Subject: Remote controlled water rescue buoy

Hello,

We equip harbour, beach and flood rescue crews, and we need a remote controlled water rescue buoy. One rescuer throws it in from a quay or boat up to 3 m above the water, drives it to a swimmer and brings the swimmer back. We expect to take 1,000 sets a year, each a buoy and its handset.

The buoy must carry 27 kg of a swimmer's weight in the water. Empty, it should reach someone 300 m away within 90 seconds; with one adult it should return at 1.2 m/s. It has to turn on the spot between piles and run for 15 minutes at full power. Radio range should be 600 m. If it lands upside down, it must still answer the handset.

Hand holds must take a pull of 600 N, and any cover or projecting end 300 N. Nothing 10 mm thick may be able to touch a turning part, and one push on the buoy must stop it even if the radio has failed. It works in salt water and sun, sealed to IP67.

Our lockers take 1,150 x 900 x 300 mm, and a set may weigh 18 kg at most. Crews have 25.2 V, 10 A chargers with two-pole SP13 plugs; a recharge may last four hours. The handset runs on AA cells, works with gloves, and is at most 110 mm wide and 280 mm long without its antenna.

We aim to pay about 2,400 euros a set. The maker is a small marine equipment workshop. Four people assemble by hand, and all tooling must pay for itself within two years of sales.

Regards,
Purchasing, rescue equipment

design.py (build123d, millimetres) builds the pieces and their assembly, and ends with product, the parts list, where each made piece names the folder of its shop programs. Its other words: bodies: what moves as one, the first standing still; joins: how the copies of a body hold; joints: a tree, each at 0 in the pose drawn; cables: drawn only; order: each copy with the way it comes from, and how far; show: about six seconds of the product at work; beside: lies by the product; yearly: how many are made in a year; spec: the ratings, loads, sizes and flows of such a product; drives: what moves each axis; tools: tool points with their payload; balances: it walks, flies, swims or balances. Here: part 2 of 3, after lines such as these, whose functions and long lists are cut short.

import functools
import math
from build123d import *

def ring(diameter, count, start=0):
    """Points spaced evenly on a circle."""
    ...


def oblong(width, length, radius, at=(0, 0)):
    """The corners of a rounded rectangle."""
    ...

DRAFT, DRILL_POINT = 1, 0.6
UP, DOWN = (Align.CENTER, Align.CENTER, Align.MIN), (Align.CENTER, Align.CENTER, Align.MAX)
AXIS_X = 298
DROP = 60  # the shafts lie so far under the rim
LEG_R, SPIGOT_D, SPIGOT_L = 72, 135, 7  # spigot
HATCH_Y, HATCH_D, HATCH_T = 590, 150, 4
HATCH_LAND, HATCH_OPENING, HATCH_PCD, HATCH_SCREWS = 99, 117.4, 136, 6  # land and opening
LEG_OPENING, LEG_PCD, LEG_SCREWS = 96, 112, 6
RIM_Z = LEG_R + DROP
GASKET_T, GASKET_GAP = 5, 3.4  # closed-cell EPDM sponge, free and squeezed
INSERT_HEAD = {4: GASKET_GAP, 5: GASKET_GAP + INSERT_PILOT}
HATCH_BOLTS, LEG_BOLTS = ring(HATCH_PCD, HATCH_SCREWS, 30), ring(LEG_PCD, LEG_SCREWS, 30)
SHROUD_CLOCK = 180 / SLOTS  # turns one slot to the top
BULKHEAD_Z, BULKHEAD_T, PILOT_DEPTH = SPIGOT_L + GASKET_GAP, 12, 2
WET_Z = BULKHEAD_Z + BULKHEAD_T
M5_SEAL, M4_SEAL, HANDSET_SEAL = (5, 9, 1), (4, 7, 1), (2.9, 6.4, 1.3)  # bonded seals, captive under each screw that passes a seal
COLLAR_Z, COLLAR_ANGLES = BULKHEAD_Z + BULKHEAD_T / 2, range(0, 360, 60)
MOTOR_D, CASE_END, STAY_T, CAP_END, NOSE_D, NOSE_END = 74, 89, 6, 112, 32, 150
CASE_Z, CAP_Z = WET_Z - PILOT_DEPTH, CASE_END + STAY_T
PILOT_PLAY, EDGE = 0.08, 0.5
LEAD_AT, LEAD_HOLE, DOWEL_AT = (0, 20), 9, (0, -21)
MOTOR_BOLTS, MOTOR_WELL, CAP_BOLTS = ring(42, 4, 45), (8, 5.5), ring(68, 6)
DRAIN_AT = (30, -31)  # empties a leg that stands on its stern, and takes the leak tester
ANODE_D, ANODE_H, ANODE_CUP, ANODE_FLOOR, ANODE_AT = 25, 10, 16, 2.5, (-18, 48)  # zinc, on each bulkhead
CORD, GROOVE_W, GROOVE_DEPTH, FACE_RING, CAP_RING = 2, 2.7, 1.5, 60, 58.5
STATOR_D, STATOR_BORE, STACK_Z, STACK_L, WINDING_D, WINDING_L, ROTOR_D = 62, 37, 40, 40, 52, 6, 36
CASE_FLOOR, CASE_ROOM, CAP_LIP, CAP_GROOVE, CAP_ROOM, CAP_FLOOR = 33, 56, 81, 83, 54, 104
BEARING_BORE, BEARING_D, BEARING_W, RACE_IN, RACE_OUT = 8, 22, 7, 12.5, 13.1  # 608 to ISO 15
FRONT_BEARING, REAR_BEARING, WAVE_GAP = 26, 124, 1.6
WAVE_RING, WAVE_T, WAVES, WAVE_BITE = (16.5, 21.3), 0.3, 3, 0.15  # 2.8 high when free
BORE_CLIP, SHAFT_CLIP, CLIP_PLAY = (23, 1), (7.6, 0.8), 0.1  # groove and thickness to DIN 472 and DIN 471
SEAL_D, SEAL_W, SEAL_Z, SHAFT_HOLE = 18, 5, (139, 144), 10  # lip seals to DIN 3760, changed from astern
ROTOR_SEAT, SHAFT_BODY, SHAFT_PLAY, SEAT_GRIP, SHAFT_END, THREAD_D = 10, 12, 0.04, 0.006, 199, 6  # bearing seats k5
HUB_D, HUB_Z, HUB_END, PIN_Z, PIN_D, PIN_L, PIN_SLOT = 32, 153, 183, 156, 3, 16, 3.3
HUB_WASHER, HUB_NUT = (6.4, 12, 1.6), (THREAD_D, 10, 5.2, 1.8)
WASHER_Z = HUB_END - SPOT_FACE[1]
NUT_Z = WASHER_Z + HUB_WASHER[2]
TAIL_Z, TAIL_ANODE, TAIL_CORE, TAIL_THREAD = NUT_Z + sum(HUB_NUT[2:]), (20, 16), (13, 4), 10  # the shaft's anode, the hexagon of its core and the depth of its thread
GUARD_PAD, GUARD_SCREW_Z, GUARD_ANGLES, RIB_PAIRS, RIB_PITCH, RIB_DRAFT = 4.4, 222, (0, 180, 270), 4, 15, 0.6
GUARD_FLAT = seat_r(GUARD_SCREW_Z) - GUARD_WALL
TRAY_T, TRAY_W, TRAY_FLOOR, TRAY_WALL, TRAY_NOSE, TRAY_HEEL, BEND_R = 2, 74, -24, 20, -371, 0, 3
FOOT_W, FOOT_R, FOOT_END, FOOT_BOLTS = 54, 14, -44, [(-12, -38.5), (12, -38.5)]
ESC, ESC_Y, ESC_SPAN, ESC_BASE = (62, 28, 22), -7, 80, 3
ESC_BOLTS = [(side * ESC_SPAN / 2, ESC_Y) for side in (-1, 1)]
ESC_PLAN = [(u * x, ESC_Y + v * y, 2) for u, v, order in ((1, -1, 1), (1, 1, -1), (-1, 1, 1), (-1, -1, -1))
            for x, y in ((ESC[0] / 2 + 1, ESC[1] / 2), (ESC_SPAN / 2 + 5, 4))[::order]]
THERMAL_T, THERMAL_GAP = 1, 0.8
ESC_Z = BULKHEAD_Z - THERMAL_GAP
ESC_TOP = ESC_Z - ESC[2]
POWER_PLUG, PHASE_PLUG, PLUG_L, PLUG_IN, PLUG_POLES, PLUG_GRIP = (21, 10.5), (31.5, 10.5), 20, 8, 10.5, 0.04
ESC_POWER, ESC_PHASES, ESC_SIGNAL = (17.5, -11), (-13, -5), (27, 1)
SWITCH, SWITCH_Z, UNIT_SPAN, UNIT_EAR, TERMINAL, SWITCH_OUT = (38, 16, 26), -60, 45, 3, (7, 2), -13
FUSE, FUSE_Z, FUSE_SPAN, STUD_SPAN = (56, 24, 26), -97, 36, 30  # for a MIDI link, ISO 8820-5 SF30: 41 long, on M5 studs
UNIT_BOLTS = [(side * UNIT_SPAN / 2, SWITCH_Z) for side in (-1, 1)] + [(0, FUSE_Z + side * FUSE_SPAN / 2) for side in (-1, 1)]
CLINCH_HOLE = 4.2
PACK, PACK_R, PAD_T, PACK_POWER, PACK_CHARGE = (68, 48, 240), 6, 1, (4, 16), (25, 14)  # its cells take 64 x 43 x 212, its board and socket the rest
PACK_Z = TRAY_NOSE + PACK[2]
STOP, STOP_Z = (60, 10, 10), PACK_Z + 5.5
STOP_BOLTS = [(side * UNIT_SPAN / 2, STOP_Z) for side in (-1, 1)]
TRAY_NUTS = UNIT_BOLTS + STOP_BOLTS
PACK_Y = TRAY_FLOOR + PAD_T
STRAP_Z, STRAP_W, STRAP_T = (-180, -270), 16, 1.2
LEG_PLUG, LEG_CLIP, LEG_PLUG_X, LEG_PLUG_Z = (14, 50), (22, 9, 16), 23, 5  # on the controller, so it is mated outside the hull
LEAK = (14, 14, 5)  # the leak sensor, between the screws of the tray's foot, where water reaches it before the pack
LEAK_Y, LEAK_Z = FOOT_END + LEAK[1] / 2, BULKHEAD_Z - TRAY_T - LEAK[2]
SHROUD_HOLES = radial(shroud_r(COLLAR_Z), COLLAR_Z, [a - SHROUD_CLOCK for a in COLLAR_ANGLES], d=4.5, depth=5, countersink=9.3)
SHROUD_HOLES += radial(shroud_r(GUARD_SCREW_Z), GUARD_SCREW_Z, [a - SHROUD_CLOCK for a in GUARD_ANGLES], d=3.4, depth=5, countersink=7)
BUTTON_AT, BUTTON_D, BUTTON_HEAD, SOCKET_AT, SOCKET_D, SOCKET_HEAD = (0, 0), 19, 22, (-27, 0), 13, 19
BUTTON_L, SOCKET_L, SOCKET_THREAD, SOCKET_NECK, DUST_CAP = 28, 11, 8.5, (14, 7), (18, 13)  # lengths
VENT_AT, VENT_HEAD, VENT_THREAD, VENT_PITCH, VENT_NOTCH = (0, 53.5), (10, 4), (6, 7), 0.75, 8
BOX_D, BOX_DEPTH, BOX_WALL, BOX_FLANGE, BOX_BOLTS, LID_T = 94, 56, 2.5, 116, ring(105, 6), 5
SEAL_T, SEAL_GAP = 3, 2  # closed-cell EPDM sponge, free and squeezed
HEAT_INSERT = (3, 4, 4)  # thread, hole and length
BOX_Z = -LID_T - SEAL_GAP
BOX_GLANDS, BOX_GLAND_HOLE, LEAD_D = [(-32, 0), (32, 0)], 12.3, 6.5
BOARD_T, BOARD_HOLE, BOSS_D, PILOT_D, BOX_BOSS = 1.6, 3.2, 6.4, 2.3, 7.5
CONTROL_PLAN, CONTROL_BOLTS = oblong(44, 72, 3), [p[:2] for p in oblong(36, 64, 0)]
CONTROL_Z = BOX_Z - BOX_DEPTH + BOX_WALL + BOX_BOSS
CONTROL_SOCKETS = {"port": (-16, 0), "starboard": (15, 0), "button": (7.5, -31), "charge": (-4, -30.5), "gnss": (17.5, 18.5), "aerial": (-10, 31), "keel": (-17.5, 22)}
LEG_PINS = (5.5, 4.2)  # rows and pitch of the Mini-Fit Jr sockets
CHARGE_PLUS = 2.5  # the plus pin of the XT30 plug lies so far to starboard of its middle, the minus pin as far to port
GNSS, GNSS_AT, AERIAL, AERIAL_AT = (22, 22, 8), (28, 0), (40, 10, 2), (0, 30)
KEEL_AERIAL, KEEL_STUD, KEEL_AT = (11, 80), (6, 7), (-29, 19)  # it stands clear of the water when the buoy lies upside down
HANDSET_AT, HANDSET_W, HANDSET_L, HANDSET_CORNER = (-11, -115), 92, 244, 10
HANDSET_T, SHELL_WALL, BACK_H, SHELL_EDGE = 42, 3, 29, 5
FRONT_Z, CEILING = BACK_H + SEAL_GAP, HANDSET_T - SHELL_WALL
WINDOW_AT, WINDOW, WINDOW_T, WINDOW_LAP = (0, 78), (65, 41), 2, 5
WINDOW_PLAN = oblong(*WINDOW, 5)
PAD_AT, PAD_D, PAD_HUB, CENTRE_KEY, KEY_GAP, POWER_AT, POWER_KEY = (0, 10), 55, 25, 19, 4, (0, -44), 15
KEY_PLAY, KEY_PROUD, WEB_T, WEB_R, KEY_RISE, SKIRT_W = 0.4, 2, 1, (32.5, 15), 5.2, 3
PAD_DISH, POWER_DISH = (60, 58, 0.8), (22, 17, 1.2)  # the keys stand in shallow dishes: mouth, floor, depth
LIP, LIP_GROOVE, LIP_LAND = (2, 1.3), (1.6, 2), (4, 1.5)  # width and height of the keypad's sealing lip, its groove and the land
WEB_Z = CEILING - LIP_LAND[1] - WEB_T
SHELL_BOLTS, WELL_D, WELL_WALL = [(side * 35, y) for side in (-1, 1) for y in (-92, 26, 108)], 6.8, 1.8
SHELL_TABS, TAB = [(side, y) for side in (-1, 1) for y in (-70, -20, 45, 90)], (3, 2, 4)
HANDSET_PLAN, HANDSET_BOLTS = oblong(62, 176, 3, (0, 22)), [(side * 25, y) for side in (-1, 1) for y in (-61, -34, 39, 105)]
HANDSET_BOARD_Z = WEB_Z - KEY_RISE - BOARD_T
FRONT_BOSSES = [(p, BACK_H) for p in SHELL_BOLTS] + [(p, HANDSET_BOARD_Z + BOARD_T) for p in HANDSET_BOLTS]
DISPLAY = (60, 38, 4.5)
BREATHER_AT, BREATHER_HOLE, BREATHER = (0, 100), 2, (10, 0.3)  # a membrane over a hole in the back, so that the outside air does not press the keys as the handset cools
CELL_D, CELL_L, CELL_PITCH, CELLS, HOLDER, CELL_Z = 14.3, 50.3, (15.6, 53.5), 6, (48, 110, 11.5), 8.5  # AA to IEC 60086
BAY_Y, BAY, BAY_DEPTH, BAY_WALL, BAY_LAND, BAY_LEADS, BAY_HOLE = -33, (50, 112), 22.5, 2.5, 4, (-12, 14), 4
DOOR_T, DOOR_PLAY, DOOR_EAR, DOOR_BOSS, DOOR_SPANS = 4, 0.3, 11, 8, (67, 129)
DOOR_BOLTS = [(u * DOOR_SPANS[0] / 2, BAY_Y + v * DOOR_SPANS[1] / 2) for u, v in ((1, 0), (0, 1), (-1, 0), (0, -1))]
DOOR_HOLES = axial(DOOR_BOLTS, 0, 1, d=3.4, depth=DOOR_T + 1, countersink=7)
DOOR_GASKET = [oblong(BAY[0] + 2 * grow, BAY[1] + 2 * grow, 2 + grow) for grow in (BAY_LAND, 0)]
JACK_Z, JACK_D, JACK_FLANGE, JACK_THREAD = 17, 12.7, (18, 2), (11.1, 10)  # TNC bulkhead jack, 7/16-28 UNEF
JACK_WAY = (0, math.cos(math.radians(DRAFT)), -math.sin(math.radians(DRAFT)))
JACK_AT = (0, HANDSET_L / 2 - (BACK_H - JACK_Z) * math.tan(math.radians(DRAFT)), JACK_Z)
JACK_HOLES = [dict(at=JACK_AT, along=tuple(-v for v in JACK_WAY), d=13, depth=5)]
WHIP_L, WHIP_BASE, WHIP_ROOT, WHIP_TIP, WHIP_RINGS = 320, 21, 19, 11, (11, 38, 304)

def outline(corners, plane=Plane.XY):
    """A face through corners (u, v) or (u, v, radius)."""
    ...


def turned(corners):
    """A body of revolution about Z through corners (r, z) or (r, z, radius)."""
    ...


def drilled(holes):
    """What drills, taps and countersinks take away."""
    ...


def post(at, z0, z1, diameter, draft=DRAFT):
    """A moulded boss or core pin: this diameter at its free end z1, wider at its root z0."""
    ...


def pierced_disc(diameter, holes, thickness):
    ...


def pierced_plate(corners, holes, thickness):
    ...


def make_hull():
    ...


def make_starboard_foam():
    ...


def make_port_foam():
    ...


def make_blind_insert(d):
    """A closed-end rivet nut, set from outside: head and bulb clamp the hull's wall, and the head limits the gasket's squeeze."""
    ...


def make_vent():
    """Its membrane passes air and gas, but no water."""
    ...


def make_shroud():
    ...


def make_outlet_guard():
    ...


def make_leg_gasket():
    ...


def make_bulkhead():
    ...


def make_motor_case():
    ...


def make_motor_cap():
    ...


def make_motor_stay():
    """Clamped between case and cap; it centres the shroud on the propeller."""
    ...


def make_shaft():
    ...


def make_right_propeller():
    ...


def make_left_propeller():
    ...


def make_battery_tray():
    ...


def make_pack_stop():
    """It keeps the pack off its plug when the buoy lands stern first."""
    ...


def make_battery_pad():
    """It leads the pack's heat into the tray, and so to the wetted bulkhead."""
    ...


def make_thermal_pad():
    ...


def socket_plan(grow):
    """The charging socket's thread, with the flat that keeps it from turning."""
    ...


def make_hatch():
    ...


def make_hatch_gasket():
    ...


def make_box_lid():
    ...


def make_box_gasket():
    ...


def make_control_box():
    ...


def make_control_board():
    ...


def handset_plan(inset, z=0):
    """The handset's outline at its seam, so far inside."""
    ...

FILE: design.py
def shell_body(inset, seam, face):
    """A drafted half of the handset, from the seam to its flat face."""
    with BuildPart(mode=Mode.PRIVATE) as body:
        extrude(handset_plan(inset), abs(face - seam) - inset, taper=DRAFT)
        fillet(body.edges().group_by(Axis.Z)[-1], SHELL_EDGE - inset)
    return Pos(0, 0, seam) * Rot(0, 180 * (face < seam), 0) * body.part


def screw_wells():
    return [post(p, 0, BACK_H - SHELL_WALL, WELL_D) for p in SHELL_BOLTS] + [post(p, BACK_H - SHELL_WALL, BACK_H, BOARD_HOLE) for p in SHELL_BOLTS]


def breather_hole():
    return post(BREATHER_AT, 0, SHELL_WALL, BREATHER_HOLE)


def door_plan(grow, z=0):
    """The battery door, with an ear for each screw."""
    rim = BAY_LAND + 1 + grow
    with BuildSketch(mode=Mode.PRIVATE) as plan:
        RectangleRounded(BAY[0] + 2 * rim, BAY[1] + 2 * rim, 2 + rim)
        for span, turn in zip(DOOR_SPANS, (0, 90)):
            SlotCenterToCenter(span, DOOR_EAR + 2 * grow, rotation=turn)
    return Pos(0, BAY_Y, z) * plan.sketch.face()


def cell_bay():
    """The door's recess and the bay. Collars in the recess take the inserts and limit the gasket's squeeze."""
    ledge = DOOR_T + SEAL_GAP
    with BuildPart(mode=Mode.PRIVATE) as bay:
        extrude(door_plan(DOOR_PLAY), ledge, taper=DRAFT)
        extrude(outline(oblong(*BAY, 2, (0, BAY_Y)), Plane.XY.offset(ledge)), BAY_DEPTH - ledge, taper=DRAFT)
        add([post(p, ledge, DOOR_T, DOOR_BOSS) for p in DOOR_BOLTS], mode=Mode.SUBTRACT)
        add([post(p, DOOR_T, DOOR_T + HEAT_INSERT[2] + 1.5, HEAT_INSERT[1], 0) for p in DOOR_BOLTS])
        add(post(BAY_LEADS, BAY_DEPTH, BAY_DEPTH + BAY_WALL, BAY_HOLE))
    return bay.part


def back_moulding():
    lean, wall = math.tan(math.radians(DRAFT)), HANDSET_W / 2 - SHELL_WALL
    with BuildPart(mode=Mode.PRIVATE) as back:
        add(shell_body(0, BACK_H, 0))
        add(shell_body(SHELL_WALL, BACK_H, 0), mode=Mode.SUBTRACT)
        add([post(p, SHELL_WALL - 1, BACK_H, WELL_D + 2 * WELL_WALL) for p in SHELL_BOLTS])
        # Ribs rise past the seam and locate the gasket and the front.
        rise = BACK_H + TAB[2] - SHELL_WALL
        with BuildSketch(Plane.XY.offset(SHELL_WALL - 0.5)):
            with Locations([(side * (wall - 0.2 - TAB[0] / 2), y) for side, y in SHELL_TABS]):
                Rectangle(TAB[0] + 2 * rise * lean, TAB[1] + rise * lean)
        extrude(amount=rise + 0.5, taper=DRAFT)
        with BuildSketch(Plane.XY.offset(SHELL_WALL + 1)):
            with Locations([(side * wall, y) for side, y in SHELL_TABS]):
                Rectangle(TAB[0], TAB[1] + rise * lean - 0.2)
        extrude(amount=BACK_H - SHELL_WALL - 1, taper=DRAFT)
        # The bay's walls; a bar ties its side ears to the shell.
        floor, ledge = SHELL_WALL - 0.5, DOOR_T + SEAL_GAP + BAY_WALL
        extrude(door_plan(BAY_WALL + DOOR_PLAY, floor), ledge - floor, taper=DRAFT)
        extrude(outline(oblong(2 * wall + 2, DOOR_EAR, 0, (0, BAY_Y)), Plane.XY.offset(floor)), ledge - floor, taper=DRAFT)
        extrude(outline(oblong(*(size + 2 * BAY_WALL for size in BAY), 2 + BAY_WALL, (0, BAY_Y)), Plane.XY.offset(ledge)), BAY_DEPTH + BAY_WALL - ledge, taper=DRAFT)
        add([post(p, ledge, ledge + SHELL_WALL, DOOR_BOSS) for p in DOOR_BOLTS])
        add([*screw_wells(), cell_bay(), breather_hole()], mode=Mode.SUBTRACT)
    return back.part


def make_handset_back():
    with BuildPart() as back:
        add(back_moulding())
        add(drilled(JACK_HOLES), mode=Mode.SUBTRACT)
    return back.part


def door_blank():
    with BuildPart(mode=Mode.PRIVATE) as blank:
        extrude(door_plan(0), DOOR_T)
    return blank.part


def make_battery_door():
    with BuildPart() as door:
        add(door_blank())
        add(drilled(DOOR_HOLES), mode=Mode.SUBTRACT)
    return door.part


def make_door_gasket():
    with BuildPart() as gasket:
        extrude(outline(DOOR_GASKET[0]), SEAL_T)
        extrude(outline(DOOR_GASKET[1]), SEAL_T, mode=Mode.SUBTRACT)
    return gasket.part


def key_plan(grow):
    with BuildSketch(mode=Mode.PRIVATE) as keys:
        with Locations(PAD_AT):
            Circle(PAD_D / 2 + grow)
            Circle(PAD_HUB / 2 - grow, mode=Mode.SUBTRACT)
            for angle in (45, -45):
                Rectangle(2 * PAD_D, KEY_GAP - 2 * grow, rotation=angle, mode=Mode.SUBTRACT)
        fillet([v for v in keys.vertices() if abs(v.Y - PAD_AT[1]) > 0.1], 1.5 + grow)
        for at, d in ((PAD_AT, CENTRE_KEY), (POWER_AT, POWER_KEY)):
            with Locations(at):
                Circle(d / 2 + grow)
    return keys.sketch


def web_plan(inset):
    lean = math.asin((WEB_R[0] - WEB_R[1]) / math.dist(PAD_AT, POWER_AT))
    with BuildSketch(mode=Mode.PRIVATE) as web:
        side = []
        for at, r in zip((PAD_AT, POWER_AT), WEB_R):
            with Locations(at):
                Circle(r - inset)
            side.append(((r - inset) * math.cos(lean), at[1] - (r - inset) * math.sin(lean)))
        Polygon(*side[::-1], *[(-x, y) for x, y in side], align=None)
    return web.sketch


def web_rim(z, width, height):
    """A band round the keypad's edge."""
    with BuildPart(mode=Mode.PRIVATE) as rim:
        with BuildSketch(Plane.XY.offset(z)):
            add(web_plan((LIP_LAND[0] - width) / 2))
            add(web_plan((LIP_LAND[0] + width) / 2), mode=Mode.SUBTRACT)
        extrude(amount=height)
    return rim.part


def front_pockets():
    return [web_rim(WEB_Z + WEB_T, *LIP_GROOVE)] + [post(p, end, CEILING + 0.3, PILOT_D - 0.15, 0.6) for p, end in FRONT_BOSSES]


def make_handset_front():
    with BuildPart() as front:
        add(shell_body(0, FRONT_Z, HANDSET_T))
        add(shell_body(SHELL_WALL, FRONT_Z, HANDSET_T), mode=Mode.SUBTRACT)
        extrude(outline(oblong(WINDOW[0] + 2, WINDOW[1] + 2, 6, WINDOW_AT), Plane.XY.offset(CEILING)), -WINDOW_T / 2)
        for plan, depth, draft in ((key_plan(KEY_PLAY), SHELL_WALL, 0), (outline(oblong(WINDOW[0] + 0.4, WINDOW[1] + 0.4, 5.2, WINDOW_AT)), WINDOW_T, 0),
                                   (outline(oblong(WINDOW[0] - 2 * WINDOW_LAP, WINDOW[1] - 2 * WINDOW_LAP, 2, WINDOW_AT)), SHELL_WALL + WINDOW_T, DRAFT)):
            with BuildSketch(Plane.XY.offset(HANDSET_T)):
                add(plan)
            extrude(amount=-depth, taper=draft, mode=Mode.SUBTRACT)
        for at, (mouth, floor, depth) in ((PAD_AT, PAD_DISH), (POWER_AT, POWER_DISH)):
            with Locations((*at, HANDSET_T)):
                Cone(floor / 2, mouth / 2, depth, align=DOWN, mode=Mode.SUBTRACT)
        add([web_rim(WEB_Z + WEB_T, *LIP_LAND)] + [post(p, CEILING, end, BOSS_D) for p, end in FRONT_BOSSES])
        add(front_pockets(), mode=Mode.SUBTRACT)
    return front.part


def make_handset_gasket():
    with BuildPart() as gasket:
        with BuildSketch():
            add(handset_plan(0))
            add(handset_plan(SHELL_WALL + 0.1), mode=Mode.SUBTRACT)
        extrude(amount=SEAL_T)
    return gasket.part


def make_keypad():
    """Its lip is squeezed by a fifth in the front's groove, and a skirt under the lip stands on the board all round and keeps it there; each key stands just clear of its switch."""
    with BuildPart() as keypad:
        extrude(web_plan(0), WEB_T)
        add(web_rim(WEB_T, *LIP))
        fillet(keypad.edges().group_by(Axis.Z)[-1], 0.4)
        with BuildSketch(Plane.XY.offset(WEB_T)):
            add(key_plan(0))
        extrude(amount=LIP_LAND[1] + SHELL_WALL + KEY_PROUD, taper=DRAFT)
        fillet(keypad.edges().group_by(Axis.Z)[-1], 1)
        add(web_rim(-KEY_RISE, SKIRT_W, KEY_RISE))
    return keypad.part


def make_window():
    return pierced_plate(WINDOW_PLAN, [], WINDOW_T)


def make_handset_board():
    return pierced_plate(HANDSET_PLAN, [(p, BOARD_HOLE) for p in HANDSET_BOLTS], BOARD_T)


# ---------------------------------------------------------------- bought parts
@functools.cache
def make_sleeve(bore, outside, length):
    return pierced_disc(outside, [((0, 0), bore)], length)


@functools.cache
def make_screw(kind, d, length):
    r = d / 2
    head = {"cap": [(r, 0), (0.75 * d + 0.5, 0), (0.75 * d + 0.5, d, 0.1 * d), (0, d)],
            "button": [(r, 0), (0.95 * d, 0), (0.95 * d, 0.1 * d), (0.55 * d, 0.55 * d, 0.3 * d), (0, 0.55 * d)],
            "sunk": [(r, -0.62 * d), (1.12 * d, 0), (0, 0)],
            "pan": [(r, 0), (0.94 * d, 0), (0.94 * d, 0.82 * d, 0.4 * d), (0, 0.82 * d)]}[kind]
    with BuildPart() as screw:
        revolve(outline([(0, -length), (0.78 * r, -length), (r, 0.12 * d - length), *head], Plane.XZ), Axis.Z)
        with BuildSketch(Plane.XY.offset(head[-1][1])):
            if kind == "pan":
                Rectangle(d, 0.25 * d)
                Rectangle(0.25 * d, d)
            else:
                RegularPolygon(d * (0.4 if kind == "cap" else 0.32), 6, major_radius=False)
        extrude(amount=-0.4 * d, mode=Mode.SUBTRACT)
    return screw.part


@functools.cache
def make_nut(d, flats, height, collar=0):
    with BuildPart() as nut:
        with BuildSketch():
            RegularPolygon(flats / 2, 6, major_radius=False)
        extrude(amount=height)
        if collar:
            Cylinder(0.45 * flats, height + collar, align=UP)
        Cylinder(d / 2, height + collar, align=UP, mode=Mode.SUBTRACT)
    return nut.part


@functools.cache
def make_clinch_nut():
    with BuildPart() as nut:
        revolve(outline([(1.5, -0.9), (CLINCH_HOLE / 2, -0.9), (CLINCH_HOLE / 2, 0), (3.15, 0), (3.15, 1.5), (1.5, 1.5)], Plane.XZ), Axis.Z)
    return nut.part


@functools.cache
def make_heat_insert():
    d, outside, length = HEAT_INSERT
    return turned([(d / 2, -length), (outside / 2, -length), (outside / 2, 0), (d / 2, 0)])


@functools.cache
def make_pin(length):
    with BuildPart() as pin:
        Cylinder(PIN_D / 2, length, align=UP)
        chamfer(pin.edges().filter_by(GeomType.CIRCLE), 0.3)
    return pin.part


@functools.cache
def make_o_ring(bore):
    with BuildPart() as seal:
        Torus((bore + CORD) / 2, CORD / 2)
    return seal.part


@functools.cache
def make_gland(d, height, bore):
    with BuildPart() as gland:
        dome = 0.56 * (d + 3)
        revolve(outline([(0, -8), (d / 2, -8), (d / 2, 5.5), (dome, 5.5), (dome, height, 3), (0, height)], Plane.XZ), Axis.Z)
        with BuildSketch():
            RegularPolygon((d + 3) / 2, 6, major_radius=False)
        extrude(amount=3.5)
        Cylinder(bore / 2, 3 * height, mode=Mode.SUBTRACT)
    return gland.part


def make_circlip(groove, thickness, depth):
    """A slit ring that reaches depth out of its groove: negative in a bore."""
    with BuildPart() as clip:
        add(make_sleeve(*sorted((groove, groove + 2 * depth)), thickness))
        Box(groove, 0.2 * groove, thickness, align=(Align.MIN, Align.CENTER, Align.MIN), mode=Mode.SUBTRACT)
    return clip.part


def make_wave_washer():
    with BuildPart() as washer:
        swing, (inner, outer) = (WAVE_GAP - WAVE_T) / 2 + WAVE_BITE, WAVE_RING
        for angle in range(10, 360, 10):
            with BuildSketch(Plane.XZ.rotated((0, 0, angle))):
                with Locations(((inner + outer) / 4, WAVE_GAP / 2 + swing * math.sin(math.radians(WAVES * angle)))):
                    Rectangle((outer - inner) / 2, WAVE_T)
        loft()
    return washer.part


def make_lip_seal():
    lip, r = BEARING_BORE / 2 - 0.2, SEAL_D / 2
    with BuildPart() as seal:
        revolve(outline([(lip + 1, 0), (r, 0), (r, SEAL_W), (r - 1.5, SEAL_W), (r - 1.5, 1.5), (lip + 2, 1.5), (lip + 2, SEAL_W - 0.5),
                         (lip + 0.7, SEAL_W - 0.5), (lip, SEAL_W - 1.3), (lip, SEAL_W - 1.8)], Plane.XZ), Axis.Z)
    return seal.part


def make_stator():
    with BuildPart() as stator:
        Cylinder((STATOR_D - SHAFT_PLAY) / 2, STACK_L, align=UP)
        with Locations((0, 0, STACK_L / 2)):
            Cylinder(WINDING_D / 2, STACK_L + 2 * WINDING_L)
            Cylinder(STATOR_BORE / 2, 2 * STACK_L, mode=Mode.SUBTRACT)
        fillet(stator.edges().group_by(Axis.Z)[0] + stator.edges().group_by(Axis.Z)[-1], 2)
    return stator.part


def plug_plan(size, at=(0, 0), grip=0):
    """Two cut corners key the plug."""
    x, y = (size[0] - grip) / 2, (size[1] - grip) / 2
    return [(at[0] + u, at[1] + v) for u, v in ((x, -y), (x, y), (2.5 - x, y), (-x, y - 2.5), (-x, 2.5 - y), (2.5 - x, -y))]


def make_controller():
    with BuildPart() as controller:
        with Locations((0, 0, ESC_Z - ESC_BASE)):
            add(pierced_plate(ESC_PLAN, [(p, 3.4) for p in ESC_BOLTS], ESC_BASE))
        extrude(outline(oblong(*ESC[:2], 3, (0, ESC_Y)), Plane.XY.offset(ESC_TOP)), ESC[2] - ESC_BASE)
        for size, at in ((POWER_PLUG, ESC_POWER), (PHASE_PLUG, ESC_PHASES)):
            extrude(outline(plug_plan(size, at, PLUG_GRIP), Plane.XY.offset(ESC_TOP)), PLUG_IN, mode=Mode.SUBTRACT)
        with Locations((*ESC_SIGNAL, ESC_TOP)):
            Cylinder(2.5, 3, align=DOWN)
    return controller.part


def tray_unit(size, span, turn, studs):
    """A block with two ears, and booted terminals on its top."""
    with BuildPart(mode=Mode.PRIVATE) as unit:
        with BuildSketch(Plane.XZ):
            RectangleRounded(size[0], size[2], 2)
        extrude(amount=-size[1])
        with BuildSketch(Plane.XZ):
            SlotCenterToCenter(span, 10, rotation=turn)
            with PolarLocations(span / 2, 2, turn):
                Circle(1.7, mode=Mode.SUBTRACT)
        extrude(amount=-UNIT_EAR)
        with BuildSketch(Plane.XZ.offset(-size[1])):
            with Locations([(side * STUD_SPAN / 2, 0) for side in studs]):
                Circle(TERMINAL[0] / 2)
        extrude(amount=-TERMINAL[1])
    return unit.part


def make_fuse_holder():
    return tray_unit(FUSE, FUSE_SPAN, 90, (-1, 1))


def make_relay():
    with BuildPart() as relay:
        add(tray_unit(SWITCH, UNIT_SPAN, 0, (-1,)))
        with Locations((STUD_SPAN / 2, SWITCH_OUT - TRAY_FLOOR)):
            Cylinder(TERMINAL[0] / 2, SWITCH[2] / 2 + TERMINAL[1], align=UP)
    return relay.part


def make_anode():
    r, cup = ANODE_D / 2, ANODE_CUP / 2
    return turned([(3.2, 0), (r, 0), (r, ANODE_H, 3), (cup, ANODE_H), (cup, ANODE_FLOOR), (3.2, ANODE_FLOOR)])


def make_shaft_anode():
    """Zinc cast on a stainless cap nut. The nut is locked against the propeller's, so clamp and contact stay as the zinc wastes."""
    (d, length), (flats, height) = TAIL_ANODE, TAIL_CORE
    with BuildPart() as anode:
        add(make_nut(THREAD_D, flats, height))
        revolve(outline([(0, height), (d / 2, height, 1), (d / 2, length, 6), (0, length)], Plane.XZ), Axis.Z)
        Cylinder(THREAD_D / 2, TAIL_THREAD, align=UP, mode=Mode.SUBTRACT)
    return anode.part


def make_battery_pack():
    with BuildPart() as pack:
        extrude(outline(oblong(*PACK[:2], PACK_R, (0, PACK_Y + PACK[1] / 2))), -PACK[2])
        extrude(outline(plug_plan(POWER_PLUG, PACK_POWER, PLUG_GRIP)), -PLUG_IN, mode=Mode.SUBTRACT)
        with Locations(PACK_CHARGE):
            Cylinder(3, 3, align=UP)
    return pack.part


def make_strap():
    def loop(grow):
        side = [(TRAY_W / 2 + grow, TRAY_FLOOR - TRAY_T - grow, BEND_R + TRAY_T + grow), (TRAY_W / 2 + grow, TRAY_FLOOR + TRAY_WALL, 0),
                (PACK[0] / 2 + grow - 0.5, PACK_Y + PACK[1] + grow, PACK_R + grow)]
        return outline(side + [(-x, y, r) for x, y, r in side[::-1]])

    with BuildPart() as strap:
        extrude(loop(STRAP_T), STRAP_W / 2, both=True)
        extrude(loop(0), STRAP_W, both=True, mode=Mode.SUBTRACT)
    return strap.part


def make_leg_plug():
    d, length = LEG_PLUG
    with BuildPart() as plug:
        Cylinder(d / 2, length, align=DOWN)
        chamfer(plug.edges().filter_by(GeomType.CIRCLE), 1.5)
        Box(*LEG_CLIP, align=(Align.CENTER, Align.MAX, Align.MAX))
    return plug.part


def make_power_button():
    """The main switch. Its plunger lies below the bezel, so a fingertip works it and a swimmer's arm or chest does not."""
    r, head = BUTTON_D / 2, BUTTON_HEAD / 2
    with BuildPart() as button:
        revolve(outline([(0, -BUTTON_L), (r - 1, -BUTTON_L), (r - 1, -17), (r, -16), (r, 0), (head, 0), (head, 0.8), (head - 2, 2), (7.5, 2), (7.5, 0),
                         (7, 0), (7, 1, EDGE), (0, 1)], Plane.XZ), Axis.Z)
    return button.part

def make_charging_socket():
    r, head, neck, top = SOCKET_D / 2, SOCKET_HEAD / 2, SOCKET_NECK[0] / 2, 2 + SOCKET_NECK[1]
    with BuildPart() as socket:
        revolve(outline([(0, -SOCKET_L), (r - 2, -SOCKET_L), (r - 2, 0), (head, 0), (head, 2), (neck, 2), (neck, top), (5, top), (5, 2), (0, 2)], Plane.XZ), Axis.Z)
        extrude(socket_plan(0), -SOCKET_THREAD)
        with Locations((-2.5, 0, 2), (2.5, 0, 2)):
            Cylinder(0.8, 6, align=UP)
    return socket.part


def make_socket_cap():
    with BuildPart() as cap:
        Cylinder(DUST_CAP[0] / 2, DUST_CAP[1], align=UP)
        fillet(cap.edges().sort_by(Axis.Z)[-1], 2)
        Cylinder(SOCKET_NECK[0] / 2, SOCKET_NECK[1] + 1, align=UP, mode=Mode.SUBTRACT)
        with PolarLocations(DUST_CAP[0] / 2 + 0.4, 12, 15):
            Cylinder(1, DUST_CAP[1], align=UP, mode=Mode.SUBTRACT)
    return cap.part


def make_module(size):
    return pierced_plate(oblong(*size[:2], 1), [], size[2])


def make_handset_vent():
    return pierced_disc(BREATHER[0], [], BREATHER[1])


def make_keel_antenna():
    with BuildPart() as antenna:
        Cylinder(KEEL_AERIAL[0] / 2, KEEL_AERIAL[1], align=UP)
        fillet(antenna.edges().sort_by(Axis.Z)[-1], 3)
        Cylinder(KEEL_STUD[0] / 2, KEEL_STUD[1], align=DOWN)
    return antenna.part


def cell_places():
    """In the holder, three rows of two; the middle row is turned round."""
    return [Pos((k // 2 - 1) * CELL_PITCH[0], (k % 2 - 0.5) * CELL_PITCH[1], CELL_Z) * Rot(90 if k // 2 == 1 else -90, 0, 0) * Pos(0, 0, -CELL_L / 2) for k in range(CELLS)]


def make_cell_holder():
    with BuildPart() as holder:
        Box(*HOLDER, align=UP)
        with Locations(cell_places()):
            Cylinder(CELL_D / 2 + 0.25, CELL_L, align=UP, mode=Mode.SUBTRACT)
    return holder.part


def make_cell():
    with BuildPart() as cell:
        Cylinder(CELL_D / 2, CELL_L - 1.2, align=UP)
        Cylinder(2.55, CELL_L, align=UP)
    return cell.part


def make_antenna_jack():
    with BuildPart() as jack:
        Cylinder(JACK_D / 2, 10, align=DOWN)
        Cylinder(JACK_FLANGE[0] / 2, JACK_FLANGE[1], align=UP)
        Cylinder(JACK_THREAD[0] / 2, JACK_FLANGE[1] + JACK_THREAD[1], align=UP)
    return jack.part


def make_whip():
    base, socket, (_, neck, cap) = WHIP_BASE / 2, JACK_THREAD[0] / 2, WHIP_RINGS
    with BuildPart() as whip:
        revolve(outline([(0, JACK_THREAD[1] + 2), (socket, JACK_THREAD[1] + 2), (socket, 0), (base, 0, 1), (base, neck), (WHIP_ROOT / 2, neck),
                         (WHIP_TIP / 2, cap), (WHIP_TIP / 2, WHIP_L, 4), (0, WHIP_L)], Plane.XZ), Axis.Z)
        for z, d in zip(WHIP_RINGS, (WHIP_BASE, WHIP_ROOT, WHIP_TIP)):
            with Locations((0, 0, z - 1.5)):
                add(make_sleeve(d - 2, 2 * d, 3), mode=Mode.SUBTRACT)
    return whip.part


# ---------------------------------------------------------------- places
HULL = Pos(0, 0, RIM_Z)
LEGS = [HULL * Pos(side * AXIS_X, 0, -DROP) * Rot(90, 0, 0) for side in (-1, 1)]
HATCH = Pos(0, HATCH_Y, RIM_Z + HATCH_LAND + GASKET_GAP)
HANDSET = Pos(*HANDSET_AT, 0)
JACK = HANDSET * Plane(JACK_AT, x_dir=(1, 0, 0), z_dir=JACK_WAY).location
OVER, ERECT = Rot(180, 0, 0), Rot(-90, 0, 0)
LEG_PLUG_Y = ESC_Y + ESC[1] / 2 + LEG_CLIP[1]
CELL_HOLDER = HANDSET * Pos(0, BAY_Y, BAY_DEPTH) * OVER
BOX_FLOOR = BOX_Z - BOX_DEPTH


def in_legs(piece, *places):
    """The copies in the port leg, then those in the starboard leg; a number is a station on the shaft."""
    return [leg * (p if isinstance(p, Location) else Pos(0, 0, p)) * piece for leg in LEGS for p in places or (0,)]


def sunk_places(holes, d, clock=SHROUD_CLOCK):
    """Countersunk screws, seated in a piece that is turned by clock."""
    return [Rot(0, 0, clock) * Plane(h["at"], z_dir=-Vector(h["along"])).location * Pos(0, 0, 1.12 * d - h["countersink"] / 2) for h in holes]


if __name__ == "__main__":
    hatch_insert, cell = make_blind_insert(4), make_cell()
    squeeze = (GASKET_T - GASKET_GAP) / 2
    assembly = Compound(children=[
        HULL * make_hull(),  # Hull-1
        HULL * make_port_foam(),  # Port foam-1
        HULL * make_starboard_foam(),  # Starboard foam-1
        *in_legs(make_blind_insert(5), *[Pos(*p, SPIGOT_L + INSERT_HEAD[5]) for p in LEG_BOLTS]),  # Leg insert
        *in_legs(make_leg_gasket(), SPIGOT_L - squeeze),  # Leg gasket
        *in_legs(make_bulkhead()),  # Bulkhead
        *in_legs(make_sleeve(*M5_SEAL), *[Pos(*p, WET_Z) for p in LEG_BOLTS]),  # Sealing washer
        *in_legs(make_screw("cap", 5, 30), *[Pos(*p, WET_Z + M5_SEAL[2]) for p in LEG_BOLTS]),  # Bulkhead screw
        *in_legs(make_sleeve(*M5_SEAL), Pos(*DRAIN_AT, WET_Z)),  # Drain sealing washer
        *in_legs(make_screw("cap", 5, 10), Pos(*DRAIN_AT, WET_Z + M5_SEAL[2])),  # Drain screw
        *in_legs(make_anode(), Pos(*ANODE_AT, WET_Z)),  # Anode
        *in_legs(make_screw("cap", 5, 8), Pos(*ANODE_AT, WET_Z + ANODE_FLOOR)),  # Anode screw
        *in_legs(make_gland(16, 25, 9), Pos(*LEAD_AT, BULKHEAD_Z) * OVER),  # Motor gland
        *in_legs(make_o_ring(FACE_RING), CASE_Z - GROOVE_DEPTH / 2),  # Face O ring
        *in_legs(make_motor_case()),  # Motor case
        *in_legs(make_pin(10), Pos(*DOWEL_AT, CASE_Z - 4)),  # Dowel
        *in_legs(make_sleeve(*M4_SEAL), *[Pos(*p, BULKHEAD_Z + MOTOR_WELL[1]) * OVER for p in MOTOR_BOLTS]),  # Motor sealing washer
        *in_legs(make_screw("cap", 4, 12), *[Pos(*p, BULKHEAD_Z + MOTOR_WELL[1] - M4_SEAL[2]) * OVER for p in MOTOR_BOLTS]),  # Motor screw
        *in_legs(make_stator(), STACK_Z),  # Stator
        *in_legs(make_sleeve(ROTOR_SEAT, ROTOR_D, STACK_L), STACK_Z),  # Rotor
        *in_legs(make_shaft()),  # Shaft
        *in_legs(make_sleeve(RACE_OUT, BEARING_D, BEARING_W), FRONT_BEARING, REAR_BEARING),  # Bearing outer ring
        *in_legs(make_sleeve(BEARING_BORE, RACE_IN, BEARING_W), FRONT_BEARING, REAR_BEARING),  # Bearing inner ring
        *in_legs(make_wave_washer(), FRONT_BEARING - WAVE_GAP),  # Wave washer
        *in_legs(make_circlip(*BORE_CLIP, -2.5), REAR_BEARING - BORE_CLIP[1]),  # Bore circlip
        *in_legs(make_circlip(*SHAFT_CLIP, 1.5), REAR_BEARING + BEARING_W),  # Shaft circlip
        *in_legs(make_lip_seal(), *SEAL_Z),  # Lip seal
        *in_legs(make_motor_stay(), CASE_END),  # Motor stay
        *in_legs(make_motor_cap()),  # Motor cap
        *in_legs(make_o_ring(CAP_RING), CAP_GROOVE + GROOVE_W / 2),  # Cap O ring
        *in_legs(make_screw("cap", 3, 30), *[Pos(*p, CAP_END) for p in CAP_BOLTS]),  # Cap screw
        *in_legs(make_pin(PIN_L), Pos(0, -PIN_L / 2, PIN_Z) * ERECT),  # Drive pin
        LEGS[0] * make_left_propeller(),  # Left propeller-1
        LEGS[1] * make_right_propeller(),  # Right propeller-1
        *in_legs(make_sleeve(*HUB_WASHER), WASHER_Z),  # Propeller washer
        *in_legs(make_nut(*HUB_NUT), NUT_Z),  # Propeller nut
        *in_legs(make_shaft_anode(), TAIL_Z),  # Shaft anode
        *in_legs(make_shroud(), Rot(0, 0, SHROUD_CLOCK)),  # Shroud
        *in_legs(make_screw("sunk", 4, 12), *sunk_places(SHROUD_HOLES[:len(COLLAR_ANGLES)], 4)),  # Collar screw
        *in_legs(make_outlet_guard()),  # Outlet guard
        *in_legs(make_screw("sunk", 3, 12), *sunk_places(SHROUD_HOLES[len(COLLAR_ANGLES):], 3)),  # Guard screw
        *in_legs(make_nut(3, 5.5, 2.4, 1.6), *[Rot(0, 0, a) * Pos(GUARD_FLAT, 0, GUARD_SCREW_Z) * Rot(0, -90, 30) for a in GUARD_ANGLES]),  # Guard nut
        *in_legs(make_thermal_pad(), ESC_Z - (THERMAL_T - THERMAL_GAP) / 2),  # Thermal pad
        *in_legs(make_controller()),  # Speed controller
        *in_legs(make_screw("cap", 3, 10), *[Pos(*p, ESC_Z - ESC_BASE) * OVER for p in ESC_BOLTS]),  # Controller screw
        *in_legs(pierced_plate(plug_plan(PHASE_PLUG), [], PLUG_L), Pos(*ESC_PHASES, ESC_TOP + PLUG_IN - PLUG_L)),  # Phase plug
        *in_legs(pierced_plate(plug_plan(POWER_PLUG), [], PLUG_L), Pos(*ESC_POWER, ESC_TOP + PLUG_IN - PLUG_L), Pos(*PACK_POWER, PACK_Z - PLUG_IN)),  # Power plug
        *in_legs(make_battery_tray()),  # Battery tray
        *in_legs(make_screw("cap", 4, 8), *[Pos(*p, BULKHEAD_Z - TRAY_T) * OVER for p in FOOT_BOLTS]),  # Tray screw
        *in_legs(make_module(LEAK), Pos(0, LEAK_Y, LEAK_Z)),  # Leak sensor
        *in_legs(make_clinch_nut(), *[Pos(x, TRAY_FLOOR - TRAY_T, z) * ERECT * OVER for x, z in TRAY_NUTS]),  # Clinch nut
        *in_legs(make_relay(), Pos(0, TRAY_FLOOR, SWITCH_Z)),  # Solid state relay
        *in_legs(make_fuse_holder(), Pos(0, TRAY_FLOOR, FUSE_Z)),  # Fuse holder
        *in_legs(make_screw("cap", 3, 8), *[Pos(x, TRAY_FLOOR + UNIT_EAR, z) * ERECT for x, z in UNIT_BOLTS]),  # Unit screw
        *in_legs(make_pack_stop(), Pos(0, TRAY_FLOOR, STOP_Z) * ERECT),  # Pack stop
        *in_legs(make_screw("cap", 3, 16), *[Pos(x, TRAY_FLOOR + STOP[2], z) * ERECT for x, z in STOP_BOLTS]),  # Stop screw
        *in_legs(make_battery_pad(), Pos(0, TRAY_FLOOR, PACK_Z - PACK[2] / 2) * ERECT),  # Battery pad
        *in_legs(make_battery_pack(), PACK_Z),  # Battery pack
        *in_legs(make_strap(), *STRAP_Z),  # Strap
        *in_legs(make_leg_plug(), Pos(LEG_PLUG_X, LEG_PLUG_Y, LEG_PLUG_Z)),  # Leg connector
        *[HATCH * Pos(*p) * hatch_insert for p in HATCH_BOLTS],  # Hatch insert
        HATCH * Pos(0, 0, squeeze - GASKET_T) * make_hatch_gasket(),  # Hatch gasket-1
        HATCH * make_hatch(),  # Hatch-1
        *[HATCH * Pos(*p, HATCH_T) * make_sleeve(*M4_SEAL) for p in HATCH_BOLTS],  # Hatch sealing washer
        *[HATCH * Pos(*p, HATCH_T + M4_SEAL[2]) * make_screw("button", 4, 20) for p in HATCH_BOLTS],  # Hatch screw
        HATCH * Pos(*BUTTON_AT, HATCH_T) * make_power_button(),  # Power button-1
        HATCH * Pos(*BUTTON_AT, -LID_T) * OVER * Rot(0, 0, 30) * make_nut(BUTTON_D, 22, 3),  # Button nut-1
        HATCH * Pos(*SOCKET_AT, HATCH_T) * make_charging_socket(),  # Charging socket-1
        HATCH * Pos(*SOCKET_AT) * OVER * Rot(0, 0, 30) * make_nut(SOCKET_D, 17, 3),  # Socket nut-1
        HATCH * Pos(*SOCKET_AT, HATCH_T + 2) * make_socket_cap(),  # Socket cap-1
        HATCH * Pos(*VENT_AT, HATCH_T) * make_vent(),  # Vent-1
        HATCH * Pos(0, 0, -LID_T) * make_box_lid(),  # Box lid-1
        *[HATCH * Pos(*p, -LID_T) * OVER * make_heat_insert() for p in BOX_BOLTS],  # Lid insert
        HATCH * Pos(*GNSS_AT, -LID_T) * OVER * make_module(GNSS),  # GNSS receiver-1
        HATCH * Pos(*AERIAL_AT, -LID_T) * OVER * make_module(AERIAL),  # Hull antenna-1
        HATCH * Pos(0, 0, BOX_Z - (SEAL_T - SEAL_GAP) / 2) * make_box_gasket(),  # Box gasket-1
        HATCH * Pos(0, 0, BOX_Z) * make_control_box(),  # Control box-1
        *[HATCH * Pos(*p, BOX_Z - BOX_WALL - 0.5) * OVER * make_screw("cap", 3, 8) for p in BOX_BOLTS],  # Box screw
        *[HATCH * Pos(*p, BOX_Z - BOX_WALL) * OVER * make_sleeve(3.2, 7, 0.5) for p in BOX_BOLTS],  # Box washer
        *[HATCH * Pos(*p, BOX_FLOOR) * OVER * make_gland(12, 22, LEAD_D) for p in BOX_GLANDS],  # Box gland
        *[HATCH * Pos(*p, BOX_FLOOR + BOX_WALL) * Rot(0, 0, 30) * make_nut(12, 15, 3) for p in BOX_GLANDS],  # Gland nut
        HATCH * Pos(*KEEL_AT, BOX_FLOOR) * OVER * make_keel_antenna(),  # Keel antenna-1
        HATCH * Pos(*KEEL_AT, BOX_FLOOR + BOX_WALL) * make_nut(KEEL_STUD[0], 10, 3),  # Antenna nut-1
        HATCH * Pos(0, 0, CONTROL_Z) * make_control_board(),  # Control board-1
        *[HATCH * Pos(*p, CONTROL_Z + BOARD_T) * make_screw("pan", 3, 8) for p in CONTROL_BOLTS],  # Board screw
        HANDSET * make_handset_back(),  # Handset back-1
        HANDSET * Pos(*BREATHER_AT, SHELL_WALL) * make_handset_vent(),  # Handset vent-1
        HANDSET * make_handset_front(),  # Handset front-1
        HANDSET * Pos(0, 0, BACK_H - (SEAL_T - SEAL_GAP) / 2) * make_handset_gasket(),  # Handset gasket-1
        *[HANDSET * Pos(*p, BACK_H - SHELL_WALL) * OVER * make_sleeve(*HANDSET_SEAL) for p in SHELL_BOLTS],  # Handset sealing washer
        *[HANDSET * Pos(*p, BACK_H - SHELL_WALL - HANDSET_SEAL[2]) * OVER * make_screw("pan", 2.9, 13) for p in SHELL_BOLTS],  # Handset screw
        HANDSET * Pos(0, 0, WEB_Z) * make_keypad(),  # Keypad-1
        HANDSET * Pos(*WINDOW_AT, HANDSET_T - WINDOW_T) * make_window(),  # Window-1
        HANDSET * Pos(0, 0, HANDSET_BOARD_Z) * make_handset_board(),  # Handset board-1
        *[HANDSET * Pos(*p, HANDSET_BOARD_Z) * OVER * make_screw("pan", 3, 8) for p in HANDSET_BOLTS],  # Board screw
        HANDSET * Pos(*WINDOW_AT, HANDSET_BOARD_Z + BOARD_T) * make_module(DISPLAY),  # Display-1
        CELL_HOLDER * make_cell_holder(),  # Cell holder-1
        *[CELL_HOLDER * place * cell for place in cell_places()],  # Cell
        *[HANDSET * Pos(*p, DOOR_T) * OVER * make_heat_insert() for p in DOOR_BOLTS],  # Door insert
        HANDSET * Pos(0, BAY_Y, DOOR_T - (SEAL_T - SEAL_GAP) / 2) * make_door_gasket(),  # Door gasket-1
        HANDSET * make_battery_door(),  # Battery door-1
        *[HANDSET * place * make_screw("sunk", 3, 8) for place in sunk_places(DOOR_HOLES, 3, 0)],  # Door screw
        JACK * make_antenna_jack(),  # Antenna jack-1
        JACK * Pos(0, 0, -SHELL_WALL) * OVER * make_nut(JACK_D, 16, 3),  # Jack nut-1
        JACK * Pos(0, 0, JACK_FLANGE[1]) * make_whip(),  # Whip antenna-1
    ])


# ---------------------------------------------------------------- product
AFT, FORE, ABOVE, BELOW = [0, -1, 0], [0, 1, 0], [0, 0, 1], [0, 0, -1]


def made(name, material, finish, **more):
    return {name: {"folder": name.lower().replace(" ", "_"), "material": material, "finish": finish, **more}}


def bought(name, what, finish=None, material=None, grams=None, **more):
    return {name: {"bought": what, **{k: v for k, v in (("finish", finish), ("material", material), ("grams", grams)) if v}, **more}}


def thread(male, d, pitch, start, end):
    return {"male": male, "d": d, "pitch": pitch, "from": [0, 0, start], "to": [0, 0, end]}


def copies(name, count, leg=1):
    return [f"{name}-{(leg - 1) * count + k + 1}" for k in range(count)]


def put(what, way=None, travel=40, **more):
    return {"put": [what] if isinstance(what, str) else what, **({"from": list(way), "travel": travel} if way else {}), **more}


def sealed_screws(screw, washer, count, way, leg=1, travel=40):
    """Each bonded seal is pushed onto its screw first, and its lip keeps it there."""
    pairs = list(zip(copies(screw, count, leg), copies(washer, count, leg)))
    groups = [{"group": f"sealed {s}", "steps": [put(s), put(w, [-v for v in way], 35)]} for s, w in pairs]
    return [*groups, put([f"@sealed {s}" for s, _ in pairs], way, travel)]


def bearing(leg, rear):
    return [f"Bearing {which} ring-{2 * leg - 1 + rear}" for which in ("inner", "outer")]


def turning(leg):
    names = ("Shaft", "Rotor", "Shaft circlip", "Drive pin", "Propeller washer", "Propeller nut", "Shaft anode")
    return [f"{name}-{leg}" for name in names] + copies("Bearing inner ring", 2, leg) + [PROPELLERS[leg]]


def leg_joins(n):
    pairs = [("Stator", "Motor case", "glue"), ("Rotor", "Shaft", "glue"), ("Dowel", "Motor case", "press"), ("Drive pin", "Shaft", "press"),
             ("Phase plug", "Speed controller", "press"), ("Battery pad", "Battery tray", "glue"), ("Leg connector", "Speed controller", "glue"),
             ("Leak sensor", "Battery tray", "glue")]
    joins = [[f"{a}-{n}", f"{b}-{n}", how] for a, b, how in pairs]
    for name, count, host, how in (("Bearing inner ring", 2, "Shaft", "press"), ("Lip seal", 2, "Motor cap", "press"), ("Clinch nut", 6, "Battery tray", "press"),
                                   ("Strap", 2, "Battery tray", "tie"), ("Strap", 2, "Battery pack", "tie")):
        joins += [[copy, f"{host}-{n}", how] for copy in copies(name, count, n)]
    joins += [[plug, f"{host}-{n}", "press"] for plug, host in zip(copies("Power plug", 2, n), ("Speed controller", "Battery pack"))]
    return joins + [[copy, "Hull-1", "stake"] for copy in copies("Leg insert", 6, n)]


def module_steps(n):
    """Motor, bulkhead and battery tray are built and tested on the bench."""
    seals, plugs = copies("Lip seal", 2, n), copies("Power plug", 2, n)
    return [
        {"group": f"shaft {n}", "steps": [put(f"Shaft-{n}"), put(bearing(n, 1), AFT, 80), put(f"Shaft circlip-{n}", AFT, 70)]},
        {"group": f"cap {n}", "steps": [
            put(f"Motor cap-{n}"), put(f"@shaft {n}", FORE, 120), put(f"Bore circlip-{n}", FORE, 105), put(seals[0], AFT, 60), put(seals[1], AFT, 55),
            put(f"Rotor-{n}", FORE, 60), put(bearing(n, 0), FORE, 15), put(f"Motor stay-{n}", FORE, 75), put(f"Cap O ring-{n}", FORE, 65)]},
        {"group": f"motor {n}", "steps": [
            put(f"Motor case-{n}"), put(f"Dowel-{n}", FORE, 12), put(f"Wave washer-{n}", AFT, 70), put(f"Stator-{n}", AFT, 60), put(f"@cap {n}", AFT, 70),
            put(copies("Cap screw", 6, n), AFT)]},
        {"group": f"tray {n}", "steps": [put(f"Battery tray-{n}"), put(copies("Clinch nut", 6, n), BELOW, 10), put(f"Battery pad-{n}", ABOVE)]},
        {"group": f"module {n}", "steps": [
            put(f"Bulkhead-{n}"), put(f"Motor gland-{n}", FORE, 15), put(f"Face O ring-{n}", AFT, 10), put(f"Anode-{n}", AFT, 15), put(f"Anode screw-{n}", AFT, 20),
            *sealed_screws("Drain screw", "Drain sealing washer", 1, AFT, n), put(f"@motor {n}", AFT, 15), *sealed_screws("Motor screw", "Motor sealing washer", 4, FORE, n),
            put(f"Thermal pad-{n}", FORE), put(f"Speed controller-{n}", FORE), put(copies("Controller screw", 2, n), FORE), put([f"Phase plug-{n}", plugs[0]], FORE, 15),
            put(f"@tray {n}", BELOW, 70), put(copies("Tray screw", 2, n), path=[[0, 12, 0], [0, 0, -40]]), put(f"Leak sensor-{n}", FORE, 20),
            put([f"Solid state relay-{n}", f"Fuse holder-{n}"], ABOVE), put(copies("Unit screw", 4, n), ABOVE),
            put(f"Pack stop-{n}", ABOVE), put(copies("Stop screw", 2, n), ABOVE), put(f"Battery pack-{n}", ABOVE),
            put(copies("Strap", 2, n), in_place="tied"), put(f"Leg connector-{n}", ABOVE, 20), put(plugs[1], path=[[0, -10, 0], [0, 0, 60]])]},
        {"group": f"duct {n}", "steps": [put(f"Shroud-{n}"), put(f"Outlet guard-{n}", FORE, 240), put(copies("Guard nut", 3, n), AFT, 20),
                                         *screwed_round("Guard screw", GUARD_ANGLES, n)]},
    ]


def screwed_round(name, angles, n):
    return [put(copy, (math.cos(math.radians(a)), 0, math.sin(math.radians(a))), 20) for copy, a in zip(copies(name, len(angles), n), angles)]


def hull_steps():
    """The rivet nuts are set from outside."""
    return [put("Hull-1"), put(copies("Leg insert", 12), AFT, 30), put(copies("Hatch insert", 6), ABOVE, 35),
            put(["Port foam-1", "Starboard foam-1"], in_place="poured")]


def leg_steps(n):
    """The leg lead is held taut along the arch while the module slides in under it, and is plugged in with the bulkhead still 80 from home."""
    return [put(f"Leg gasket-{n}", AFT, 10), put(f"@module {n}", AFT, 400), *sealed_screws("Bulkhead screw", "Sealing washer", LEG_SCREWS, AFT, n, 210),
            put(f"Drive pin-{n}", ABOVE, 80), put(PROPELLERS[n], AFT, 50), put(f"Propeller washer-{n}", AFT, 20), put(f"Propeller nut-{n}", AFT, 20), put(f"Shaft anode-{n}", AFT, 20),
            put(f"@duct {n}", AFT, 210), *screwed_round("Collar screw", COLLAR_ANGLES, n)]


def hatch_steps():
    return [
        {"group": "box", "steps": [put("Control box-1"), put(copies("Box gland", 2), BELOW, 15), put(copies("Gland nut", 2), ABOVE, 60),
                                   put("Keel antenna-1", BELOW, 15), put("Antenna nut-1", ABOVE, 60), put("Control board-1", ABOVE, 60), put(copies("Board screw", 4), ABOVE, 60)]},
        {"group": "hatch", "steps": [
            put("Box lid-1"), put(copies("Lid insert", 6), BELOW, 10), put("Hatch-1", ABOVE, 10), put("Charging socket-1", ABOVE), put("Socket nut-1", BELOW),
            put("Power button-1", ABOVE), put("Button nut-1", BELOW), put(["Socket cap-1", "Vent-1"], ABOVE, 15), put(["GNSS receiver-1", "Hull antenna-1"], BELOW),
            put("Box gasket-1", BELOW), put("@box", BELOW), put(copies("Box washer", 6), BELOW, 80), put(copies("Box screw", 6), BELOW, 85)]},
        put("Hatch gasket-1", ABOVE, 20), put("@hatch", ABOVE, 160), *sealed_screws("Hatch screw", "Hatch sealing washer", HATCH_SCREWS, ABOVE),
    ]


def handset_steps():
    return [
        {"group": "handset board", "steps": [put("Handset board-1"), put("Display-1", ABOVE, 10)]},
        {"group": "handset back", "steps": [
            put("Handset back-1"), put("Handset vent-1", ABOVE), put("Antenna jack-1", JACK_WAY, 15), put("Jack nut-1", path=[[-12 * v for v in JACK_WAY], [0, 0, 35]]),
            put(copies("Door insert", 4), BELOW, 15), put("Cell holder-1", BELOW), put("Handset gasket-1", ABOVE, 10)]},
        {"group": "handset", "steps": [
            put("Handset front-1"), put("Window-1", ABOVE, 10), put("Keypad-1", BELOW, 20), put("@handset board", BELOW, 20), put(copies("Board screw", 12)[4:], BELOW, 20),
            put("@handset back", BELOW, 20), *sealed_screws("Handset screw", "Handset sealing washer", 6, BELOW, travel=45), put("Whip antenna-1", JACK_WAY, 20),
            put(copies("Cell", CELLS), BELOW), put("Door gasket-1", BELOW, 15), put("Battery door-1", BELOW, 15), put(copies("Door screw", 4), BELOW, 15)]},
        put("@handset", ABOVE, 220),
    ]


def route(place, *points):
    """Points (x, y, z, heading) of a cable, given in a piece's coordinates."""
    origin = place.position
    return [["hull", list((place * Pos(*p[:3])).position), list(((place * Pos(*p[3])).position - origin).normalized())] for p in points]


def cable(d, colour, *routes):
    return {"d": d, "finish": f"{colour} rubber", "through": sum(routes, [])}


def leg_cables(n):
    leg, side, aft, fore, down = LEGS[n - 1], 2 * n - 3, (0, 0, 1), (0, 0, -1), (0, -1, 0)
    plug_z, pack_z, pole, stud = ESC_TOP + PLUG_IN - PLUG_L, PACK_Z - PLUG_IN + PLUG_L, PLUG_POLES / 2, STUD_SPAN / 2
    fuse_y, relay_y = (TRAY_FLOOR + size[1] + TERMINAL[1] for size in (FUSE, SWITCH))
    clip_z = LEG_PLUG_Z - LEG_CLIP[2]
    wires = [
        cable(4.5, "red", route(leg, (PACK_POWER[0] + pole, PACK_POWER[1], pack_z, aft), (stud, fuse_y, FUSE_Z, down))),
        cable(4.5, "red", route(leg * ERECT, *hairpin((-stud, -FUSE_Z, fuse_y), (-stud, -SWITCH_Z, relay_y), fuse_y + 2))),
        cable(4.5, "red", route(leg, (stud, SWITCH_OUT, SWITCH_Z + SWITCH[2] / 2 + TERMINAL[1], aft), (ESC_POWER[0] + pole, ESC_POWER[1], plug_z, aft))),
        cable(4.5, "black", route(leg, (PACK_POWER[0] - pole, PACK_POWER[1], pack_z, aft), (6, -3, SWITCH_Z + 8, aft), (ESC_POWER[0] - pole, ESC_POWER[1], plug_z, aft))),
        cable(2.5, "white", route(leg, *hairpin((LEG_PLUG_X - 9, LEG_PLUG_Y - 7, clip_z), (*ESC_SIGNAL, ESC_TOP - 3), ESC_TOP - 5))),
        cable(2, "yellow", route(leg, (LEG_PLUG_X - 9, LEG_PLUG_Y - 2, clip_z, fore), (13, 10, SWITCH_Z + 16, fore), (stud, TRAY_FLOOR + SWITCH[1], SWITCH_Z, down))),
        cable(1.4, "black", route(leg, (LEG_PLUG_X, LEG_PLUG_Y - 8, clip_z, fore), (20, 6, SWITCH_Z + 20, fore), (stud, TRAY_FLOOR + SWITCH[1], SWITCH_Z + 5, down))),
        cable(5, "blue", route(leg, (LEG_PLUG_X + 9, LEG_PLUG_Y - 6, clip_z, fore), (LEG_PLUG_X + 9, LEG_PLUG_Y - 6, SWITCH_Z, fore), (*PACK_CHARGE, PACK_Z + 3, fore))),
        # The leak sensor's lead rises between the tray's heel and the bulkhead.
        cable(2, "green", route(leg, (LEAK[0] / 2, -32.5, LEAK_Z + LEAK[2] / 2, (1, 0, 0)), (22, -32.5, 5, (1, 0, 0)), (35.5, -20, 2.5, (0, 1, 0)), (35.5, -6, 2.5, (0, 1, 0)),
                                (37.5, 7, 2, (0, 1, 0)), (LEG_PLUG_X + LEG_CLIP[0] / 2, 11.5, 0, (-1, 0, 0)))),
    ]
    for k, (x, y) in enumerate(sorted(ring(4.6, 3, 90))):
        start, end = (LEAD_AT[0] + x, LEAD_AT[1] + y, STACK_Z - WINDING_L), (ESC_PHASES[0] + (k - 1) * PLUG_POLES, ESC_PHASES[1], plug_z)
        wires.append(cable(3.8, "black", route(leg, *hairpin(start, end, plug_z - 4))))
    gland, socket = BOX_GLANDS[n - 1], CONTROL_SOCKETS[("port", "starboard")[n - 1]]
    # A loop beside the tray is the slack for plugging the module in; a bight over the keel lets the hatch be laid aside.
    loop = slack(leg * Pos(-side * 46, DROP, -150) * Rot(0, 90, 0), 30, 0, -90, 270, rise=-side * 11)
    arch = [(side * x, y, z, (side * u, v, w)) for x, y, z, (u, v, w) in (
        (230, 290, -25, FORE), (190, 385, -25, (-1, 1, 0)), (100, 465, -55, (-1, 1, -0.4)), (75, 560, -85, FORE), (45, 635, -88, (-1, 0, 0)), (14, 600, -60, (0, -0.6, 1)))]
    wires.append(cable(LEAD_D, "black", route(leg, (LEG_PLUG_X, LEG_PLUG_Y, LEG_PLUG_Z - LEG_PLUG[1], fore), (11 - side * 18, 34, -95, (-side, 0, -1))), loop, route(HULL, *arch),
                       route(HATCH, (*gland, BOX_FLOOR - 22, ABOVE), (*gland, BOX_FLOOR + 10, ABOVE))))
    # Its six cores fan out to the board's socket.
    for k, (x, y) in enumerate(sorted(ring(4.2, 6), key=lambda p: (p[0] > 0, p[1]))):
        pin = socket[0] + LEG_PINS[0] * (k // 3 - 0.5), socket[1] + LEG_PINS[1] * (k % 3 - 1), CONTROL_Z + BOARD_T + 1
        core = hairpin((gland[0] + x, gland[1] + y, BOX_FLOOR + 10), pin, CONTROL_Z + 22)
        wires.append(cable(2.1 if k < 2 else 1.2, ("red", "black", "yellow", "white", "green", "blue")[k], route(HATCH, *core)))
    return wires


def hairpin(start, end, turn):
    """Along z from start to the station turn, round a half circle, and back to end."""
    way = 1 if turn > start[2] else -1
    across = (end[0] - start[0], end[1] - start[1], 0)
    top = ((start[0] + end[0]) / 2, (start[1] + end[1]) / 2, turn + way * math.hypot(*across) / 2, across)
    return [(*start, (0, 0, way)), (*start[:2], turn, (0, 0, way)), top, (*end[:2], turn, (0, 0, -way)), (*end, (0, 0, -way))]


def slack(place, radius, z, start, end, rise=0):
    """A service loop about the z of place, from one angle to another."""
    steps, way = math.ceil(abs(end - start) / 60), math.copysign(1, end - start)
    turns = [(math.radians(start + (end - start) * k / steps), z + rise * k / steps) for k in range(steps + 1)]
    return route(place, *[(radius * math.cos(a), radius * math.sin(a), h, (-way * math.sin(a), way * math.cos(a), 0)) for a, h in turns])

def bow_cables():
    """Each lead is long enough to be plugged in with the box beside its lid."""
    top, at = CONTROL_Z + BOARD_T + 1, CONTROL_SOCKETS

    def plugged(name, dx=0):
        return route(HATCH, (at[name][0] + dx, at[name][1], top, BELOW))

    wires = [cable(2.5, "grey", route(HATCH, (GNSS_AT[0] - 4, GNSS_AT[1] + 8, -LID_T - GNSS[2], BELOW)), slack(HATCH, 18, -26, -30, -250), plugged("gnss")),
             cable(1.2, "black", route(HATCH, (AERIAL_AT[0] - 15, AERIAL_AT[1], -LID_T - AERIAL[2], BELOW)), slack(HATCH, 40, -16, 170, 420), plugged("aerial")),
             cable(1.2, "black", route(HATCH, *hairpin((*KEEL_AT, BOX_FLOOR + KEEL_STUD[1]), (*at["keel"], top), top + 3)))]
    for dx, pole, colour in ((-1.5, CHARGE_PLUS, "red"), (1.5, -CHARGE_PLUS, "black")):
        wires += [cable(1.4, colour, route(HATCH, (BUTTON_AT[0] + dx, -3, HATCH_T - BUTTON_L, BELOW), (dx, 12, -33, FORE)), slack(HATCH, 33 + dx, -27, 130, 230), plugged("button", dx)),
                  cable(2.4, colour, route(HATCH, (SOCKET_AT[0] - dx, -3, HATCH_T - SOCKET_L, BELOW), (SOCKET_AT[0] - dx, 8, -19, FORE)), slack(HATCH, 37 + dx, -21, 90, -60),
                        plugged("charge", pole))]
    # The cap's tether.
    x, y = SOCKET_AT
    return wires + [cable(1.2, "dark red", route(HATCH, (x + 5, y + 8, HATCH_T + 1, (1, 0.7, 0)), (x + 16, y + 14, HATCH_T + 1, (1, 0.3, 0)), (x + 21, y + 15, HATCH_T + 6.5, ABOVE),
                                                 (x + 16, y + 12, HATCH_T + 12, (-1, -0.7, 0)), (x + 7, y + 5.6, HATCH_T + 12, (-1, -0.7, 0))))]
